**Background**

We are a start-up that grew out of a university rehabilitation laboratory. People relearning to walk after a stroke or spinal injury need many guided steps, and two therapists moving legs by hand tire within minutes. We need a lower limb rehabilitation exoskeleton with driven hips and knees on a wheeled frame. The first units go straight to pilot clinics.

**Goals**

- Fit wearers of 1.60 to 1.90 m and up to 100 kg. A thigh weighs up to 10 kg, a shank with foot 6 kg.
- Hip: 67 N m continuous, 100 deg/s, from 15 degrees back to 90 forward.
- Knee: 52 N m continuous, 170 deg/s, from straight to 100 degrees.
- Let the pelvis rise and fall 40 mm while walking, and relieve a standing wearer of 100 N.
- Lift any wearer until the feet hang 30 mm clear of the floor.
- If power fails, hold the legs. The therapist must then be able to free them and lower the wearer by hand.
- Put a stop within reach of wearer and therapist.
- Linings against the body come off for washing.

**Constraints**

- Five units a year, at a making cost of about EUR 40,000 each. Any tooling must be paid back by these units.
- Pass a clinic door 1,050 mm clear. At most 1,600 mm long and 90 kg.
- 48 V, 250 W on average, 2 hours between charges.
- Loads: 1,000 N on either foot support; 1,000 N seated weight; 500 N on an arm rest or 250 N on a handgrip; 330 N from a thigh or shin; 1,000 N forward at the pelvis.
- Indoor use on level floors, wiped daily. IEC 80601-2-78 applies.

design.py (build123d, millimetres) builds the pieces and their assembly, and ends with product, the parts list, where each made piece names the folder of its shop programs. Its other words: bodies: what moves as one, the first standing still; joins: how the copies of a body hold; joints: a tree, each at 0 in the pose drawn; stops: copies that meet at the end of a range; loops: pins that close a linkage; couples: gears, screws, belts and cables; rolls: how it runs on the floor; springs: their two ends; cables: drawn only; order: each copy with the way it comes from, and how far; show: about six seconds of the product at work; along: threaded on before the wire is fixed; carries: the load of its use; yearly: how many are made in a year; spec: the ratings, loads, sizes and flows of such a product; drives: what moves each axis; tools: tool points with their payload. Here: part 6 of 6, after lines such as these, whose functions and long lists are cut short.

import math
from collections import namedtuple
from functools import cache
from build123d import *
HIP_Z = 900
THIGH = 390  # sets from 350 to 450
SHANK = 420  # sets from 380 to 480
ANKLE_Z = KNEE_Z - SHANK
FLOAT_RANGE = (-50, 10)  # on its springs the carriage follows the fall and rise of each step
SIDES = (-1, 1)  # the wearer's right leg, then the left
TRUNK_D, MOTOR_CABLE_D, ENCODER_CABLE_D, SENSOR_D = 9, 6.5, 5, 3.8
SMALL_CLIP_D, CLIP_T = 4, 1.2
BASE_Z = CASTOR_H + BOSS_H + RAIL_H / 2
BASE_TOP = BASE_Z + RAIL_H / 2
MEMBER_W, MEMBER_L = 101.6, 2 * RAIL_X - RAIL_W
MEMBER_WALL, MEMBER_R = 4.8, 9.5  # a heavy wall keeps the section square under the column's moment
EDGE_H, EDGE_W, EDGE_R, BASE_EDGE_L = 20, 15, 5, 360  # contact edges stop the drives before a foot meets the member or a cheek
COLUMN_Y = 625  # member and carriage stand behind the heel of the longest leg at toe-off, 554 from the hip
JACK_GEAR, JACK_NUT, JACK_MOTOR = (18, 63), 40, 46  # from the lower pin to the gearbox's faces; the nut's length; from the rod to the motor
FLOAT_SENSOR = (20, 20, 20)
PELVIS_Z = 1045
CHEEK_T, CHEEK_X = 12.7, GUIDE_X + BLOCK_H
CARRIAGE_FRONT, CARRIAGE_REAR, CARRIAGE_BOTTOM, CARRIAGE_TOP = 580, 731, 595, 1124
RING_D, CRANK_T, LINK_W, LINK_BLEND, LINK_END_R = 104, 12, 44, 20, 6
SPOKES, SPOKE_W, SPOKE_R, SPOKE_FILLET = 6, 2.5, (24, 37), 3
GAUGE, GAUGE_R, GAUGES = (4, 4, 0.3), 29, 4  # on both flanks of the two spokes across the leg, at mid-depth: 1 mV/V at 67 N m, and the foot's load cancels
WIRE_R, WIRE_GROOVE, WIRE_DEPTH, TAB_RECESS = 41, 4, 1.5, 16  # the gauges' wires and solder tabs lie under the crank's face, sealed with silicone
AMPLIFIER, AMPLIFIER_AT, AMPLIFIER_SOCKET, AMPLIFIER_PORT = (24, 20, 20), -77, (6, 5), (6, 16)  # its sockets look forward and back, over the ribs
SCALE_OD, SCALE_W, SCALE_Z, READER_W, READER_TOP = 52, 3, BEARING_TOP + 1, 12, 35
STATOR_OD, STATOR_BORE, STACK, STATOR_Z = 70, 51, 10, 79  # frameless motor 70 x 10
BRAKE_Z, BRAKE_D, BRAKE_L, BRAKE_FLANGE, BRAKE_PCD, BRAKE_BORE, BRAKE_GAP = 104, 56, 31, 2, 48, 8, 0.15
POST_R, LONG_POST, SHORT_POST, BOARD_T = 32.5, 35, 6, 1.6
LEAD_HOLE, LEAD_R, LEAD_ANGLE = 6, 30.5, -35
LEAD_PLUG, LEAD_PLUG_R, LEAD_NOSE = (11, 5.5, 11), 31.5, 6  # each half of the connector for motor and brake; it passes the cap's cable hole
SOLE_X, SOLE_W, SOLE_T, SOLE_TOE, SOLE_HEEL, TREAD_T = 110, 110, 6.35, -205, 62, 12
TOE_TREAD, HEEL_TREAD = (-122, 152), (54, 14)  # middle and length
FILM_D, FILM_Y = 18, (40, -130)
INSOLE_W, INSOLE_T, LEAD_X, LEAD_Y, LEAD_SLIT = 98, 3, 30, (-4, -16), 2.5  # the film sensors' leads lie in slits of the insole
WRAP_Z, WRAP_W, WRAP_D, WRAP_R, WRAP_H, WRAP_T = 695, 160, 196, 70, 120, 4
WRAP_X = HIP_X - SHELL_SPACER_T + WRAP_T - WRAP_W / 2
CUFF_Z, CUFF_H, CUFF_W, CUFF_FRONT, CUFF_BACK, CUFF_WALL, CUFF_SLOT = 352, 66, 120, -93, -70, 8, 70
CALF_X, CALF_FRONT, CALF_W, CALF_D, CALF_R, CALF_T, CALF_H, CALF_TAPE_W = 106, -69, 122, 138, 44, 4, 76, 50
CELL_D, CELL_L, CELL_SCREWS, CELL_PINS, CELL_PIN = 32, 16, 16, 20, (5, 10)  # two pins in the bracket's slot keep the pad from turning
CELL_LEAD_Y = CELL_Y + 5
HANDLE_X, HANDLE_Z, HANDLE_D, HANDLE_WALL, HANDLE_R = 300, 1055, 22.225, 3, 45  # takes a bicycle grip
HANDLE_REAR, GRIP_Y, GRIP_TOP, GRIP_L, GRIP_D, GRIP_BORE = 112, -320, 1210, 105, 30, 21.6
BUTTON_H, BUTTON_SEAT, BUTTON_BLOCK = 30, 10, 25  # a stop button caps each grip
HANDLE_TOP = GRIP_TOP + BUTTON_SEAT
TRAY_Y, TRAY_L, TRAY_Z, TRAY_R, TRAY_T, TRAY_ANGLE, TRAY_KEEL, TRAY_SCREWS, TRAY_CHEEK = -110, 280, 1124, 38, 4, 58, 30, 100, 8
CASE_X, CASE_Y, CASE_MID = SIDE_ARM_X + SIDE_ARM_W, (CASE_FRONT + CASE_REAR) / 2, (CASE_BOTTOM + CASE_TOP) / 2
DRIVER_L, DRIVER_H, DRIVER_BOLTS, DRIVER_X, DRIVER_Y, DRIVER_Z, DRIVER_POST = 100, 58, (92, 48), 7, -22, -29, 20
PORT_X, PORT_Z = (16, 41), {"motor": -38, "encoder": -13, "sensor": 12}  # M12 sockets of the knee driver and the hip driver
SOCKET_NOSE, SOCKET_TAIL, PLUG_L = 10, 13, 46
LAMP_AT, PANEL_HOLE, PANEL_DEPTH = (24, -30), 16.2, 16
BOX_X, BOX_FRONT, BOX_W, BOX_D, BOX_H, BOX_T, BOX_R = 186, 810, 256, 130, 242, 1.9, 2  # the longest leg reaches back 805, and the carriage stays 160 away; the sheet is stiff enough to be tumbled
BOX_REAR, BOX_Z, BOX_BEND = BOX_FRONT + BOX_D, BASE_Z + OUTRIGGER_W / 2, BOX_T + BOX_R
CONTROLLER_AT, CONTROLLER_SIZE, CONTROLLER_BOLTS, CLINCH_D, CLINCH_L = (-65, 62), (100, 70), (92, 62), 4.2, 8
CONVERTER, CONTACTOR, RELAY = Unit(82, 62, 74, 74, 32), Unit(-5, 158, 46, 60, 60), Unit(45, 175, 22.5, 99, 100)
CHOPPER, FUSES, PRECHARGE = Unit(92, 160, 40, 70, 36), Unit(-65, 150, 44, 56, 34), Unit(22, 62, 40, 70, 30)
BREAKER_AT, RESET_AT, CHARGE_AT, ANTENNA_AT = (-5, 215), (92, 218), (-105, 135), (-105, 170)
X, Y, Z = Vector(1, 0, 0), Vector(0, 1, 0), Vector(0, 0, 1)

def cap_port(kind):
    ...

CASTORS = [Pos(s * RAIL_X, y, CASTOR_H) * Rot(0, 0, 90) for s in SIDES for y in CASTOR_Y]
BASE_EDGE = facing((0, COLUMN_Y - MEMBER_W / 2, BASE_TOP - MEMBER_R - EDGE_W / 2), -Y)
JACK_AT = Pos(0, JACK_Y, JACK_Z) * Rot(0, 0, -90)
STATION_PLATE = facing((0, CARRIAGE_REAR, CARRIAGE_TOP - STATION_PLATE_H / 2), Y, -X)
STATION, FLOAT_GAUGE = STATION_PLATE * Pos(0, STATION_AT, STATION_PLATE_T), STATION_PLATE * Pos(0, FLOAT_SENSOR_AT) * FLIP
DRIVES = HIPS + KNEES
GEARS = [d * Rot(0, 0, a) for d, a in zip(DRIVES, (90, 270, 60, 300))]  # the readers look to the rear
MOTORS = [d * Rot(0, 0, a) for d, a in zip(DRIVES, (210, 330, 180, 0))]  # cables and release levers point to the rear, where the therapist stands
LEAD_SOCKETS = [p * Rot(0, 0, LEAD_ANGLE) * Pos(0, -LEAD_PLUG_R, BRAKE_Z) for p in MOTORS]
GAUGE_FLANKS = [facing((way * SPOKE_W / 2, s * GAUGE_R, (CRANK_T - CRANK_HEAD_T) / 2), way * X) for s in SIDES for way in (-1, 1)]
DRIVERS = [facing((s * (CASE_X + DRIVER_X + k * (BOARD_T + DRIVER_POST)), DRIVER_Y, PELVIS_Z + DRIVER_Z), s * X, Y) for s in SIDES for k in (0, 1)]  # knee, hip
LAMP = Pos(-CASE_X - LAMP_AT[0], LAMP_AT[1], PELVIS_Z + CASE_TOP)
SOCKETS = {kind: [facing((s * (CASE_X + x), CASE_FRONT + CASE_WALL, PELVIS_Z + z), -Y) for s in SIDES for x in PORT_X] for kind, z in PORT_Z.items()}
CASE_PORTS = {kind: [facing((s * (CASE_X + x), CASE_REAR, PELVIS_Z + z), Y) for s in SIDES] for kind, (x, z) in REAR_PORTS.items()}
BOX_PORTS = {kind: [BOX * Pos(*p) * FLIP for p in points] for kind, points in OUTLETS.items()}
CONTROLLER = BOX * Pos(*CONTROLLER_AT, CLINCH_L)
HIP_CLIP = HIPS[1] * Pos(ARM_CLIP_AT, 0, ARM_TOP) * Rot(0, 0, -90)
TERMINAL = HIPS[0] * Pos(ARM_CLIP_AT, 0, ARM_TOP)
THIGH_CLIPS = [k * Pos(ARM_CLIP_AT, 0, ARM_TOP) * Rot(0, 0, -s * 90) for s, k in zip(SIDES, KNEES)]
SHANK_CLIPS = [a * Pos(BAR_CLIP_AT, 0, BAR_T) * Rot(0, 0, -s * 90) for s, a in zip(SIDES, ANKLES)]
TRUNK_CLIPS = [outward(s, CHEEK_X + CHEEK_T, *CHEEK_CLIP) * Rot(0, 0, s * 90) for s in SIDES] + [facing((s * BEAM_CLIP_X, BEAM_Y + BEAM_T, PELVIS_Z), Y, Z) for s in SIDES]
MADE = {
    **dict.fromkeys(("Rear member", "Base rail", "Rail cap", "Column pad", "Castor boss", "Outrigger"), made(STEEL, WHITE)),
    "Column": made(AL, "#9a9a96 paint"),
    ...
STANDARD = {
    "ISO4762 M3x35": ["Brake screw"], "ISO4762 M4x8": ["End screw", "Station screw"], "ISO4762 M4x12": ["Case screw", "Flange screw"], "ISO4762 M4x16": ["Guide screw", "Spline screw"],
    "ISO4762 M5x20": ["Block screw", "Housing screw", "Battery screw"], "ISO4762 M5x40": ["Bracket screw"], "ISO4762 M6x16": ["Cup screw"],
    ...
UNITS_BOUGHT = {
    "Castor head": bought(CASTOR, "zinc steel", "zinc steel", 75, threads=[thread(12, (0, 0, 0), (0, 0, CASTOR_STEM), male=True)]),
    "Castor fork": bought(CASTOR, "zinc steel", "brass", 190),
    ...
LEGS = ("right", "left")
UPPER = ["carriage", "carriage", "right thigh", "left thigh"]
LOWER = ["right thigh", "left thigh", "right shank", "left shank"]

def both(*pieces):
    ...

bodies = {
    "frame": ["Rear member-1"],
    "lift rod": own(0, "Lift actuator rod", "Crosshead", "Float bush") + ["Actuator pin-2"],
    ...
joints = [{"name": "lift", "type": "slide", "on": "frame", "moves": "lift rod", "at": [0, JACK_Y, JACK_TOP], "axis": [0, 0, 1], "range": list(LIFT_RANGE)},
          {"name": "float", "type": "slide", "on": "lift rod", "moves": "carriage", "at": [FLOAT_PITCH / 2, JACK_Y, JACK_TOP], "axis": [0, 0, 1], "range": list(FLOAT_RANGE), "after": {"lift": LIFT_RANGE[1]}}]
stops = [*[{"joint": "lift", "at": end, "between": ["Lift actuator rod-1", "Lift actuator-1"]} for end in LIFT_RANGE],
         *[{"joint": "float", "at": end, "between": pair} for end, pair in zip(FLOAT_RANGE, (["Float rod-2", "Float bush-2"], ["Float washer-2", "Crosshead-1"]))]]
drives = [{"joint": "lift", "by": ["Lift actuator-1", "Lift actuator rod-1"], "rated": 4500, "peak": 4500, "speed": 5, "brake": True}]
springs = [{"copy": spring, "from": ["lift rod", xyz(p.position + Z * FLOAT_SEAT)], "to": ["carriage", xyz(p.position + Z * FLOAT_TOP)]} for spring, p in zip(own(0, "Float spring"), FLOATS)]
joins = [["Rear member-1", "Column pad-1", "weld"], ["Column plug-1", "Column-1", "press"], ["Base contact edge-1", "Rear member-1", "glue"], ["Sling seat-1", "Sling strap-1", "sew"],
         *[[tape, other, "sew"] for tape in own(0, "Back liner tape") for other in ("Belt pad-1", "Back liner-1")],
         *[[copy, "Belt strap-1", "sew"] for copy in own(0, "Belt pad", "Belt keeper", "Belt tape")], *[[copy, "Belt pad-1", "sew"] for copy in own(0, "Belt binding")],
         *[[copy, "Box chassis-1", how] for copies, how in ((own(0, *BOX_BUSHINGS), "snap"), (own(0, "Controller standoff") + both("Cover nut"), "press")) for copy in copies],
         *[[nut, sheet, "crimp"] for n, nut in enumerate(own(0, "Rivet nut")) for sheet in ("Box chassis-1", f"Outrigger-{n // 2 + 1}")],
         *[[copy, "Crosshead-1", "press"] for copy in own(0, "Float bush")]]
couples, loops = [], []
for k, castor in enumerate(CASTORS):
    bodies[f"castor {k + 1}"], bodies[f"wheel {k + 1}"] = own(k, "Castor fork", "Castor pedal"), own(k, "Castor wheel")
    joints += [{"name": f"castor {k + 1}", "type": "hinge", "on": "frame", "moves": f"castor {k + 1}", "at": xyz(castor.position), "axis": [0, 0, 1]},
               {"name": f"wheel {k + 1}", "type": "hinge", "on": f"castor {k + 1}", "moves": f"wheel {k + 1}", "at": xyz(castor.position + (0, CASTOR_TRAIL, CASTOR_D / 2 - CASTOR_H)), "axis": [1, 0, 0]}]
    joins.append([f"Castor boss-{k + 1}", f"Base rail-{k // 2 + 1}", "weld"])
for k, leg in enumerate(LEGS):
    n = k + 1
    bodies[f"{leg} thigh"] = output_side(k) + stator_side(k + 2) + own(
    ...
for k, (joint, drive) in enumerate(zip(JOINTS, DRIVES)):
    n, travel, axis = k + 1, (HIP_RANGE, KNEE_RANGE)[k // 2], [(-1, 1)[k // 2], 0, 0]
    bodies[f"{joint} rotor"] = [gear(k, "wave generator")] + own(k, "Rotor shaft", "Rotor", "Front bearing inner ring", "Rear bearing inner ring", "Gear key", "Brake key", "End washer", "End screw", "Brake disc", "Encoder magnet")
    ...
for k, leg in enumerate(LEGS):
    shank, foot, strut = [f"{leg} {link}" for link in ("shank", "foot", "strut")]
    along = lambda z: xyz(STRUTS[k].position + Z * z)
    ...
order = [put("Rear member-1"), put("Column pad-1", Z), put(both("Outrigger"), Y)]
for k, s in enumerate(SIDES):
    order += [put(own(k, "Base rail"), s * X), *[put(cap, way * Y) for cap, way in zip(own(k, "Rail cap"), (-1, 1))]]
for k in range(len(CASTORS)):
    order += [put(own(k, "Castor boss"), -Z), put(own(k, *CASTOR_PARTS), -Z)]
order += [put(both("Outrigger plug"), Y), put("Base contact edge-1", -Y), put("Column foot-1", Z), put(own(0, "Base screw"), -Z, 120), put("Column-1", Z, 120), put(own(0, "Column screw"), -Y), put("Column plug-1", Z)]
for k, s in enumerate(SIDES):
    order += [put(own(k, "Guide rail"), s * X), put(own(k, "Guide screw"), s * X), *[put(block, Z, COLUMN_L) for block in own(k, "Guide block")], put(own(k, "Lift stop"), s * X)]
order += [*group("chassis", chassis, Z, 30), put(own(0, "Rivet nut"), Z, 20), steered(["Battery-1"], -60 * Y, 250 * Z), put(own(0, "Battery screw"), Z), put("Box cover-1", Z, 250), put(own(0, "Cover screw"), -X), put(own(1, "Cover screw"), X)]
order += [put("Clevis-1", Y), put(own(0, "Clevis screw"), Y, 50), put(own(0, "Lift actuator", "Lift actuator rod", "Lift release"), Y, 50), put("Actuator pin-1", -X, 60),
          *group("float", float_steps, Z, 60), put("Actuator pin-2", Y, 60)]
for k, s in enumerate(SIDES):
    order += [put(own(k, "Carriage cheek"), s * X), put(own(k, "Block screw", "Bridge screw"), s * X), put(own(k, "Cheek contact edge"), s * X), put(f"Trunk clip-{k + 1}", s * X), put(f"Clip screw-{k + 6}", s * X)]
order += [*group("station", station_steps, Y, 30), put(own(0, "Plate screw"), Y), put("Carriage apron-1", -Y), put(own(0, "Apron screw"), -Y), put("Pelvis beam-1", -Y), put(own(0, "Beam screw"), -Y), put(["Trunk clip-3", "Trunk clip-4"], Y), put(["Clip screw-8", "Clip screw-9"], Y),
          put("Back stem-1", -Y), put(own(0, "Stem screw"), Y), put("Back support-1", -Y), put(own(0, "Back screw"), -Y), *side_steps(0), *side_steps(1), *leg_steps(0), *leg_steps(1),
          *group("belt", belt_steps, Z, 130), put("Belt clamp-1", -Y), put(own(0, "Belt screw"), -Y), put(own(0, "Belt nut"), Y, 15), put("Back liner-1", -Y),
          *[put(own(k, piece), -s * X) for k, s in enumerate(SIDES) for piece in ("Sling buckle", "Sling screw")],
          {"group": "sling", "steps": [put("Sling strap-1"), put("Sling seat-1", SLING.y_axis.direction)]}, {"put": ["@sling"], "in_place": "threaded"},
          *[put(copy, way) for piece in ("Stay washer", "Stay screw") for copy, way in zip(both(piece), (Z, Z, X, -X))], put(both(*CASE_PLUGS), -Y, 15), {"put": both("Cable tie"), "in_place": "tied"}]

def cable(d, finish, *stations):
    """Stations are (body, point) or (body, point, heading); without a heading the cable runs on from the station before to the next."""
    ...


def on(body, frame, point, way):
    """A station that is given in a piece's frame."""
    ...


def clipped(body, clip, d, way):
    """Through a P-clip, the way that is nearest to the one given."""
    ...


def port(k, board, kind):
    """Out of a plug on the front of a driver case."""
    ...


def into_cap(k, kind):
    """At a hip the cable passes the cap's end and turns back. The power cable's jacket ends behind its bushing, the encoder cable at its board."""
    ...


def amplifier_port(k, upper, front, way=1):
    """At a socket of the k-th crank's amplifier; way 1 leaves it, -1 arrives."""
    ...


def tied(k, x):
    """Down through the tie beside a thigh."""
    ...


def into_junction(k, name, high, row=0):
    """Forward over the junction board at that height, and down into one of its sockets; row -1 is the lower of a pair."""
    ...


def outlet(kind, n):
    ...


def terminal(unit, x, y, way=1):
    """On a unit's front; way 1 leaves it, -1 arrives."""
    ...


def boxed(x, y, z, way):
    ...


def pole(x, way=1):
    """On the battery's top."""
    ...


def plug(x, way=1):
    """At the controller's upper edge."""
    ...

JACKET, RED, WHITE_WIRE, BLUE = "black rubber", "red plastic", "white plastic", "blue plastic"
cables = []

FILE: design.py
for k, s in enumerate(SIDES):
    thigh, shank, foot = [f"{LEGS[k]} {link}" for link in ("thigh", "shank", "foot")]
    at = lambda body, x, y, z, *way: (body, (s * x, y, z), *way)
    bus_in = [*port(k, 0, "sensor"), at("carriage", 226, -184, 1040), at("carriage", 212, -150, 1018), at("carriage", 210, -50, 1000)]
    bus_out = [at("carriage", 212, -48, 948), at("carriage", 222, -92, 900), at(thigh, 212, -68, 840), *amplifier_port(k, upper=True, front=True, way=-1)]
    if s > 0:
        cables.append(cable(SENSOR_D, JACKET, *bus_in, *clipped("carriage", HIP_CLIP, SMALL_CLIP_D, -Z), *bus_out))
    else:  # on this side the bus passes through the terminal block
        cables += [cable(SENSOR_D, JACKET, *bus_in, *[on("carriage", TERMINAL, (14, y, 8), Y) for y in (-16, -7)]),
                   cable(SENSOR_D, JACKET, *[on("carriage", TERMINAL, (-14, y, 8), -Y) for y in (-7, -16)], *bus_out)]
    trunk_loop = [(68, 1000, 360), (20, 1015, 285), (-60, 930, 275), (-98, 760, 430), (-88, 662, 620)] if s < 0 else [(112, 1000, 355), (140, 1025, 275), (190, 1015, 285), (180, 980, 440), (125, 775, 545), (94, 662, 640)]
    handle = lambda y, z, *way: at("carriage", HANDLE_X, y, HANDLE_Z + z, *way)
    cables += [
        cable(MOTOR_CABLE_D, JACKET, *port(k, 1, "motor"), at("carriage", 292, -186, 988), at("carriage", 340, -125, 945), at("carriage", 366, -45, 900), *into_cap(k, "motor")),
        cable(ENCODER_CABLE_D, JACKET, *port(k, 1, "encoder"), at("carriage", 298, -194, 1008), at("carriage", 350, -130, 962), at("carriage", 378, -45, 915), *into_cap(k, "encoder")),
        cable(MOTOR_CABLE_D, JACKET, *port(k, 0, "motor"), at("carriage", 272, -215, 960), at("carriage", 322, -125, 900), at(thigh, 318, -30, 775), *tied(k, -ENCODER_CABLE_D / 2),
              at(thigh, 288, 135, 585), at(thigh, 302, 125, 495), *into_cap(k + 2, "motor")),  # the loop behind the knee pays out as the thigh is lengthened
        cable(ENCODER_CABLE_D, JACKET, *port(k, 0, "encoder"), at("carriage", 262, -208, 990), at("carriage", 334, -135, 905), at(thigh, 336, -30, 770), *tied(k, MOTOR_CABLE_D / 2), at(thigh, 308, 108, 540), *into_cap(k + 2, "encoder")),
        cable(SENSOR_D, JACKET, *port(k, 1, "sensor"), at("carriage", 274, -215, 1025), at("carriage", 246, -205, 958), at("carriage", 240, -52, 966), at("carriage", 232, 20, 966), at("carriage", 215, 72, 935),
              *[on("carriage", GEARS[k], (RING_D / 2 + r, 0, READER_TOP - 2.5), -X) for r in (10, 0)]),
        cable(SENSOR_D, JACKET, *amplifier_port(k, upper=False, front=False), at(thigh, 208, 62, 785), at(thigh, 224, 84, 712), at(thigh, 210, 20, 645),
              *clipped(thigh, THIGH_CLIPS[k], SMALL_CLIP_D, -Z),
              at(thigh, 214, 48, 566), at(thigh, 232, 88, 520), at(shank, 216, 70, 450), *amplifier_port(k + 2, upper=True, front=False, way=-1)),
        cable(3, BLUE, *[on(thigh, GEARS[k + 2], (RING_D / 2 + r, 0, READER_TOP - 2.5), X) for r in (0, 8)], at(thigh, 222, 56, 600), at(thigh, 218, 40, 660), at(thigh, 228, 108, 725), at(thigh, 210, 60, 808),
              *amplifier_port(k, upper=True, front=False, way=-1)),
        cable(2, JACKET, *amplifier_port(k + 2, upper=False, front=True), at(shank, 168, -60, 420), at(shank, 120, -76, 410),
              *[at(shank, CALF_X, CELL_LEAD_Y, CUFF_Z + z, -Z) for z in (CUFF_H / 2 + 4, CELL_D / 2)]),
        cable(TRUNK_D, JACKET, terminal(FUSES, -15 + 14 * k, -8), boxed(-92 + 20 * k, 176, 68, (-0.4, 1, 0)), *outlet("trunk", k), *[("frame", p) for p in trunk_loop],
              *clipped("carriage", TRUNK_CLIPS[k], TRUNK_D, Z), at("carriage", 82, 540, 850), at("carriage", 84, 300, 1005),
              *clipped("carriage", TRUNK_CLIPS[k + 2], TRUNK_D, s * X), at("carriage", 225, 228, 985), at("carriage", 246, 150, 988),
              *[on("carriage", CASE_PORTS["trunk"][k], (0, 0, z), -Z) for z in (14, -13)]),
        cable(SENSOR_D, JACKET, at("carriage", HANDLE_X, GRIP_Y, HANDLE_TOP - BUTTON_BLOCK, -Z), handle(GRIP_Y, HANDLE_R, -Z), handle(GRIP_Y + HANDLE_R, 0, Y),
              *[handle(TRAY_Y + way * (TRAY_SCREWS / 2 + 10), 5.3, Y) for way in (-1, 1)], handle(HANDLE_REAR - 15, 0, Y), handle(HANDLE_REAR + 8, 0, Y), at("carriage", 290, 146, 1028, -Z), at("carriage", 268, 112, 1000),
              *[on("carriage", CASE_PORTS["sensor"][k], (0, 0, z), -Z) for z in (10, -9)]),
    ]
    beside = lambda y, z, *way: at("carriage", CHEEK_X + CHEEK_T + 2, y, z, *way)
    cables.append(cable(3, JACKET, beside(CARRIAGE_FRONT, 772, Z), beside(596, 900), beside(640, 968), beside(712, 1025), beside(CARRIAGE_REAR + 8, 1045, Y + Z / 2), *[on("carriage", STATION, (-s * x, -20, 28), s * X) for x in (44, 34)]))
    # In the case every lead ends in a plug: the trunk's cores, the stop button, the lamp and the drivers' feeds on the junction board, the sockets' leads on the drivers' edges
    inside = lambda x, y, z, *way: at("carriage", CASE_X + x, y, PELVIS_Z + z, *way)
    trunk_end = on("carriage", CASE_PORTS["trunk"][k], (0, 0, -13), -Z)
    cables += [cable(3, RED, trunk_end, inside(21, 26, -35, Z), inside(22, 33, -12), inside(29, 33, 6), *into_junction(k, "trunk power", 23)),
               cable(3, JACKET, trunk_end, inside(24, 26, -38), inside(27, 37, -16), inside(38, 33, 8), inside(40, 14, 16, -Y), *into_junction(k, "trunk", 28)),
               cable(2, BLUE, on("carriage", CASE_PORTS["sensor"][k], (0, 0, -9), -Z), inside(41, 33, -41), inside(46, 35, -8), inside(46, 16, 14, -Y), *into_junction(k, "stop", 32))]
    if s < 0:
        lamp_lead = [on("carriage", LAMP, (0, 0, -PANEL_DEPTH), -Z), inside(31, -25, 8), inside(40, -27, 12), *into_junction(k, "lamp", 30)[1:]]
        cables += [cable(1.2, finish, *[(body, Vector(point) + shift * Y, *way) for body, point, *way in lamp_lead]) for finish, shift in ((RED, 0.7), (JACKET, -0.7))]
    for board, driver in enumerate(DRIVERS[2 * k:2 * k + 2]):
        x, row = PORT_X[board] - 4, SIDES[board]
        rear_edge = lambda y, way: on("carriage", driver, (DRIVER_L / 2 - 2, y, BOARD_T + 4), way * X)
        cables += [cable(3, RED, rear_edge(0, 1), inside(x, 40, DRIVER_Z + 12, Z), inside(x / 2 + 16, 44, 3 + 7 * row), *into_junction(k, "power", 23, row)),
                   cable(2.5, JACKET, rear_edge(12.5, 1), inside(x + 3, 37, DRIVER_Z + 12.5 * s + 10), inside(x / 2 + 21, 38, 4 + 7 * row), *into_junction(k, "bus", 28, row))]
        tail = lambda kind: on("carriage", SOCKETS[kind][2 * k + board], (0, 0, -SOCKET_TAIL), -Z)
        cables += [cable(3, JACKET, tail(kind), on("carriage", driver, (-DRIVER_L / 2, y, BOARD_T + 4), X)) for kind, y in (("motor", -11), ("encoder", 12))]
        cables.append(cable(3, JACKET, tail("sensor"), inside(x + 3, -56, 1, Y), inside(x + 3, 28, 1, Y), inside(x + 1, 40 + 3 * s, DRIVER_Z / 2 - 6 * s, -Z), rear_edge(-12, -1)))
    for finish, film, exit_y, shift in zip((RED, WHITE_WIRE), FILM_Y, LEAD_Y, (0.9, -0.9)):
        eye, way = [(body, point + shift * Y, heading) for body, point, heading in clipped(shank, SHANK_CLIPS[k], SMALL_CLIP_D, -Z)], math.copysign(1, film - exit_y)
        in_slit = lambda x, y, heading: at(foot, SOLE_X + x, y, TREAD_T + SOLE_T + 1, heading)
        cables.append(cable(1.6, finish, *[(body, point + shift * Z, heading) for body, point, heading in amplifier_port(k + 2, upper=False, front=False)],
                            at(shank, 215, 54 + 4 * shift, 408), at(shank, 254 + 4 * shift, 76, 345), at(shank, 246 + 4 * shift, 8, 285), *eye,
                            at(shank, 236 + 5 * shift, -40, 160), at(foot, 210, 4 * shift - 74, 80), at(foot, 187, 4 * shift - 40, 34), in_slit(SOLE_W / 2 + 4, exit_y, -s * X), in_slit(LEAD_X + 7, exit_y, -s * X),
                            in_slit(LEAD_X, exit_y + 7 * way, way * Y), in_slit(LEAD_X, film - 7 * way, way * Y), in_slit(LEAD_X - 7, film, -s * X), in_slit(FILM_D / 2, film, -s * X)))

for k, drive in enumerate(DRIVES):
    floor = CRANK_T - WIRE_DEPTH + 0.4
    for flank in GAUGE_FLANKS:  # a fine pair of wires runs from each gauge up its spoke and along the groove, into the amplifier's underside
        x, y, z = flank.position
        way, side = math.copysign(1, x), math.copysign(1, y)
        grooved = [on(LOWER[k], drive * Rot(0, 0, side * angle), (WIRE_R + 0.7 * way, 0, floor), side * Y) for angle in (102, 138, 174)]
        cables.append(cable(0.6, RED, on(LOWER[k], drive, (x + 0.5 * way, y, z + GAUGE[0] / 2), Z), on(LOWER[k], drive, (4 * way, side * (SPOKE_R[1] - 2), floor), side * Y), *grooved,
                            *[on(LOWER[k], drive, (along, side * (0.8 + 0.4 * way), high), heading) for along, high, heading in (
                                (-WIRE_R - 5, floor, -X), (AMPLIFIER_AT + AMPLIFIER[0] / 2, floor, -X), (AMPLIFIER_AT + AMPLIFIER[0] / 2 - 3, CRANK_T, Z - X))]))
    for finish, x in ((RED, -1.8), (WHITE_WIRE, 0), (BLUE, 1.8)):  # the three phases end in the lead socket
        cables.append(cable(1.7, finish, *[on(UPPER[k], MOTORS[k] * Rot(0, 0, LEAD_ANGLE), (x, -LEAD_R, z), -Z) for z in (BRAKE_Z, STATOR_Z + STACK + 5)]))
    capped = lambda point, way: on(UPPER[k], LEAD_SOCKETS[k], point, way)
    cables += [cable(1, JACKET, capped((-7.5, 4.5, 14), -Y), capped((-9, 0.5, 9), -Z), capped((-LEAD_PLUG[0] / 2, 0, 4), X)),  # so do the brake's leads
               cable(1.7, RED, capped((0, 0, 2 * LEAD_PLUG[2]), Z), capped((-2, 0, 28), Z), capped((-2, 6, 34), Y), capped((3.5, 10.5, 33.5), X), on(UPPER[k], MOTORS[k] * cap_port("motor"), (0, 0, -11), Z))]  # the power cable's cores

cables += [
    cable(ENCODER_CABLE_D, JACKET, plug(32), boxed(-35, 130, 20, Y), boxed(-42, 184, 48, (-0.5, 1, 0)), *outlet("encoder", 0), ("frame", (122, 978, 360)), ("frame", (70, 970, 315)), ("frame", (20, 880, 300)), ("frame", (2, 765, 318)),
          *[on("frame", JACK_AT, (-JACK_MOTOR, 0, JACK_GEAR[0] - z), Z) for z in (20, 11)]),
    cable(ENCODER_CABLE_D, JACKET, boxed(RELAY.x - RELAY.width / 2, 205, 80, -X), boxed(-15, 208, 72, -X), *outlet("encoder", 1), ("frame", (148, 1030, 355)), ("frame", (110, 1060, 270)), ("frame", (45, 1030, 380)),
          ("carriage", (12, 815, 780)), *[on("carriage", STATION, (0, y, 28), Y) for y in (-80, -34)]),
    cable(3, JACKET, on("carriage", FLOAT_GAUGE, (FLOAT_SENSOR[0] / 2, 0, 5), X), *[on("carriage", STATION_PLATE, (18, y, z), way) for y, z, way in ((-52, -6, -Y), (-63, 3, Z), (-50, 14, Y))], on("carriage", STATION, (18, -34, 10), Y)),
    cable(3, JACKET, plug(40), boxed(-32, 130, 10, Y), boxed(-32, 180, 72, (0.3, 0.8, 0.5)), boxed(RELAY.x - RELAY.width / 2, 205, 80, X)),
    cable(4, RED, pole(-15), boxed(-15, 195, 85, Y), boxed(BREAKER_AT[0] - 10, BREAKER_AT[1], BOX_T + 44, -Z)),
    cable(4, RED, boxed(BREAKER_AT[0] + 10, BREAKER_AT[1], BOX_T + 44, Z), boxed(5, 195, 82, -Y), terminal(CONTACTOR, 10, 14, -1)),
    cable(4, RED, terminal(CONTACTOR, -12, -12), boxed(-36, 146, 78, -X), terminal(FUSES, 12, -4, -1)),
    cable(4, JACKET, pole(-70), boxed(-62, 128, 70, (0.3, 0.6, -1)), terminal(FUSES, 8, -15, -1)),
    cable(2, RED, boxed(BREAKER_AT[0] - 22, BREAKER_AT[1] - 5, 20, -X), boxed(-48, FUSES.z + FUSES.height / 2, 15, -Y)),
    cable(5, JACKET, terminal(CONTACTOR, 12, -14), boxed(50, 118, 112, X), boxed(92, 135, 75, -Z), terminal(CHOPPER, 0, -18, -1)),
    cable(4, JACKET, boxed(FUSES.x + 14, FUSES.z - FUSES.height / 2, 20, -Y), boxed(-32, 106, 20, X), boxed(48, 113, 8, X), boxed(CONVERTER.x - 20, CONVERTER.z + CONVERTER.height / 2, 8, -Y)),
    *[cable(4, finish, boxed(x, PRECHARGE.z + PRECHARGE.height / 2, 20, Y), boxed(x, unit.z - unit.height / 2, 20, Y)) for finish, x, unit in ((RED, 10, CONTACTOR), (JACKET, 38, RELAY))],
    cable(ENCODER_CABLE_D, JACKET, boxed(RELAY.x + 5, RELAY.z - RELAY.height / 2, 40, -Y), boxed(16, 72, 42, (-1, -1, 0)), boxed(-6, 36, 28, -Y), *[on("frame", BOX_PORTS["encoder"][2], (0, 0, z), Z) for z in (-9, 8)],
          ("frame", (184, BOX_REAR + 24, BOX_Z), -Z), ("frame", (190, BOX_REAR, BASE_Z - 6), -Y), ("frame", (198, BOX_FRONT - 10, BASE_Z), -Y),
          *[("frame", (202, COLUMN_Y + y, BASE_TOP + ENCODER_CABLE_D / 2 + 0.2), -Y) for y in (MEMBER_W / 2, MEMBER_R - MEMBER_W / 2)], on("frame", BASE_EDGE, (BASE_EDGE_L / 2, 0, EDGE_H / 2 + 4), -X)),
    cable(4, JACKET, boxed(RELAY.x - 5, RELAY.z - RELAY.height / 2, 40, -Y), boxed(12, 95, 40, (-1, -2, 0)), boxed(-3, 66, 28, (-0.2, -1, -0.8)), on("frame", CONTROLLER, (CONTROLLER_SIZE[0] / 2 - 1, -12, BOARD_T + 5), -X)),
    cable(4, JACKET, boxed(RELAY.x - RELAY.width / 2, 170, 30, -X), boxed(CONTACTOR.x + CONTACTOR.width / 2, 170, 30, -X)),
    cable(3, JACKET, boxed(RELAY.x + RELAY.width / 2, RESET_AT[1], 45, X), boxed(*RESET_AT, PANEL_DEPTH, -Z)),
    cable(4, JACKET, boxed(*CHARGE_AT, 14, Z), boxed(-100, 137, 60, Z), pole(-90, -1)),
    cable(1.2, JACKET, boxed(*ANTENNA_AT, PANEL_DEPTH, Z), boxed(-116, 150, 28, -Y), boxed(-114, 105, 24, -Y), on("frame", CONTROLLER, (-31, -3, BOARD_T + 2), -Y - Z)),
    cable(4, JACKET, plug(-8), boxed(FUSES.x - 8, FUSES.z - FUSES.height / 2, 15, Y)),
    cable(4, JACKET, boxed(RELAY.x - RELAY.width / 2, 190, 92, -X), boxed(-35, 178, 88, (-1, -0.3, -0.3)), terminal(FUSES, 12, 14, -1)),
]


# ---------------------------------------------------------------- Show
# Hip, knee and ankle at each tenth of a normal stride, from heel strike
GAIT = [(20, 4, 0), (18, 16, -2), (9, 16, 7), (-1, 10, 11), (-8, 8, 16), (-11, 16, 19), (-7, 40, 2), (12, 62, 5), (28, 58, 5), (28, 26, 5)]
TREAD_ENDS = (TOE_TREAD[0] - TOE_TREAD[1] / 2, HEEL_TREAD[0] + HEEL_TREAD[1] / 2)


def leg_at(tenth):
    row, share = int(tenth), tenth % 1
    return [a + share * (b - a) for a, b in zip(GAIT[row % len(GAIT)], GAIT[(row + 1) % len(GAIT)])]


def sole_at(hip, knee, ankle):
    """How far the treads' lowest edge lies under the hip, and how far the sole's point below the ankle lies ahead of it."""
    links = [(length, math.radians(angle)) for length, angle in ((THIGH, hip), (SHANK, hip - knee), (ANKLE_Z, hip - knee + ankle))]
    return sum(length * math.cos(a) for length, a in links) + max(y * math.sin(links[-1][1]) for y in TREAD_ENDS), sum(length * math.sin(a) for length, a in links)


show, rolled, before = [{"move": {"lift": 150, "float": FLOAT_RANGE[0]}, "seconds": 0.9}], 0, None
for n in range(31):
    legs = [leg_at(3 + n / 2 + phase) for phase in (0, len(GAIT) / 2)]
    soles = [sole_at(*angles) for angles in legs]
    pose = {f"{leg} {joint}": angle for leg, angles in zip(LEGS, legs) for joint, angle in zip(("hip", "knee", "ankle"), angles)}
    height, standing = round(max(soles)[0] - HIP_Z + 2), soles.index(max(soles))
    if before:
        rolled += before[standing][1] - soles[standing][1]
        show.append({"move": {**pose, "float": height, "roll": round(rolled)}, "seconds": 0.14, "steady": True})
    else:
        show += [{"move": pose, "seconds": 0.6}, {"move": {"lift": 0, "float": height}, "seconds": 0.7}]
    before = soles

product = {
    "name": "Lower limb rehabilitation exoskeleton",
    "yearly": 5,
    "pieces": {**{name: {"folder": name.lower().replace(" ", "_"), **piece} for name, piece in MADE.items()},
               **{name: {"bought": size, **({"finish": "zinc steel"} if size.startswith("ISO") else {})} for size, names in STANDARD.items() for name in names}, **UNITS_BOUGHT},
    "bodies": bodies,
    "joins": joins,
    "joints": joints,
    "stops": stops,
    "loops": loops,
    "couples": couples,
    "springs": springs,
    "drives": drives,
    "tools": [{"on": f"{piece}-{k + 1}", "at": [s * x, 0, z], "payload_kg": kg} for k, s in enumerate(SIDES) for piece, x, z, kg in (("Thigh shell", WRAP_X, WRAP_Z, 10), ("Shin shell", CALF_X, CUFF_Z, 6))],
    "rolls": {"along": [0, -1, 0], "wheels": [[f"wheel {n}", f"Castor wheel-{n}"] for n in range(1, len(CASTORS) + 1)]},
    "cables": cables,
    "order": order,
    "show": show,
    "carries": [{"on": both("Arm tray"), "newtons": 500}, {"on": both("Footplate"), "newtons": 1000}, {"on": ["Sling seat-1"], "newtons": 1000}],
    "spec": {"grams": 65000, "volts": 48, "watts": 250, "run_hours": 2,
             "loads": [{"joint": "left hip", "newton_metres": 67}, {"joint": "left knee", "newton_metres": 52}, {"on": "Footplate-2", "newtons": 1000, "way": [0, 0, -1], "at": [SOLE_X, -20, TREAD_T + SOLE_T]},
                       {"on": "Grip-2", "newtons": 250, "way": [0, 0, -1]}, {"on": "Thigh shell-2", "newtons": 330, "way": [0, 1, 0]}, {"on": "Shin shell-2", "newtons": 330, "way": [0, -1, 0]},
                       {"on": "Belt clamp-1", "newtons": 1000, "way": [0, -1, 0]}]},
}
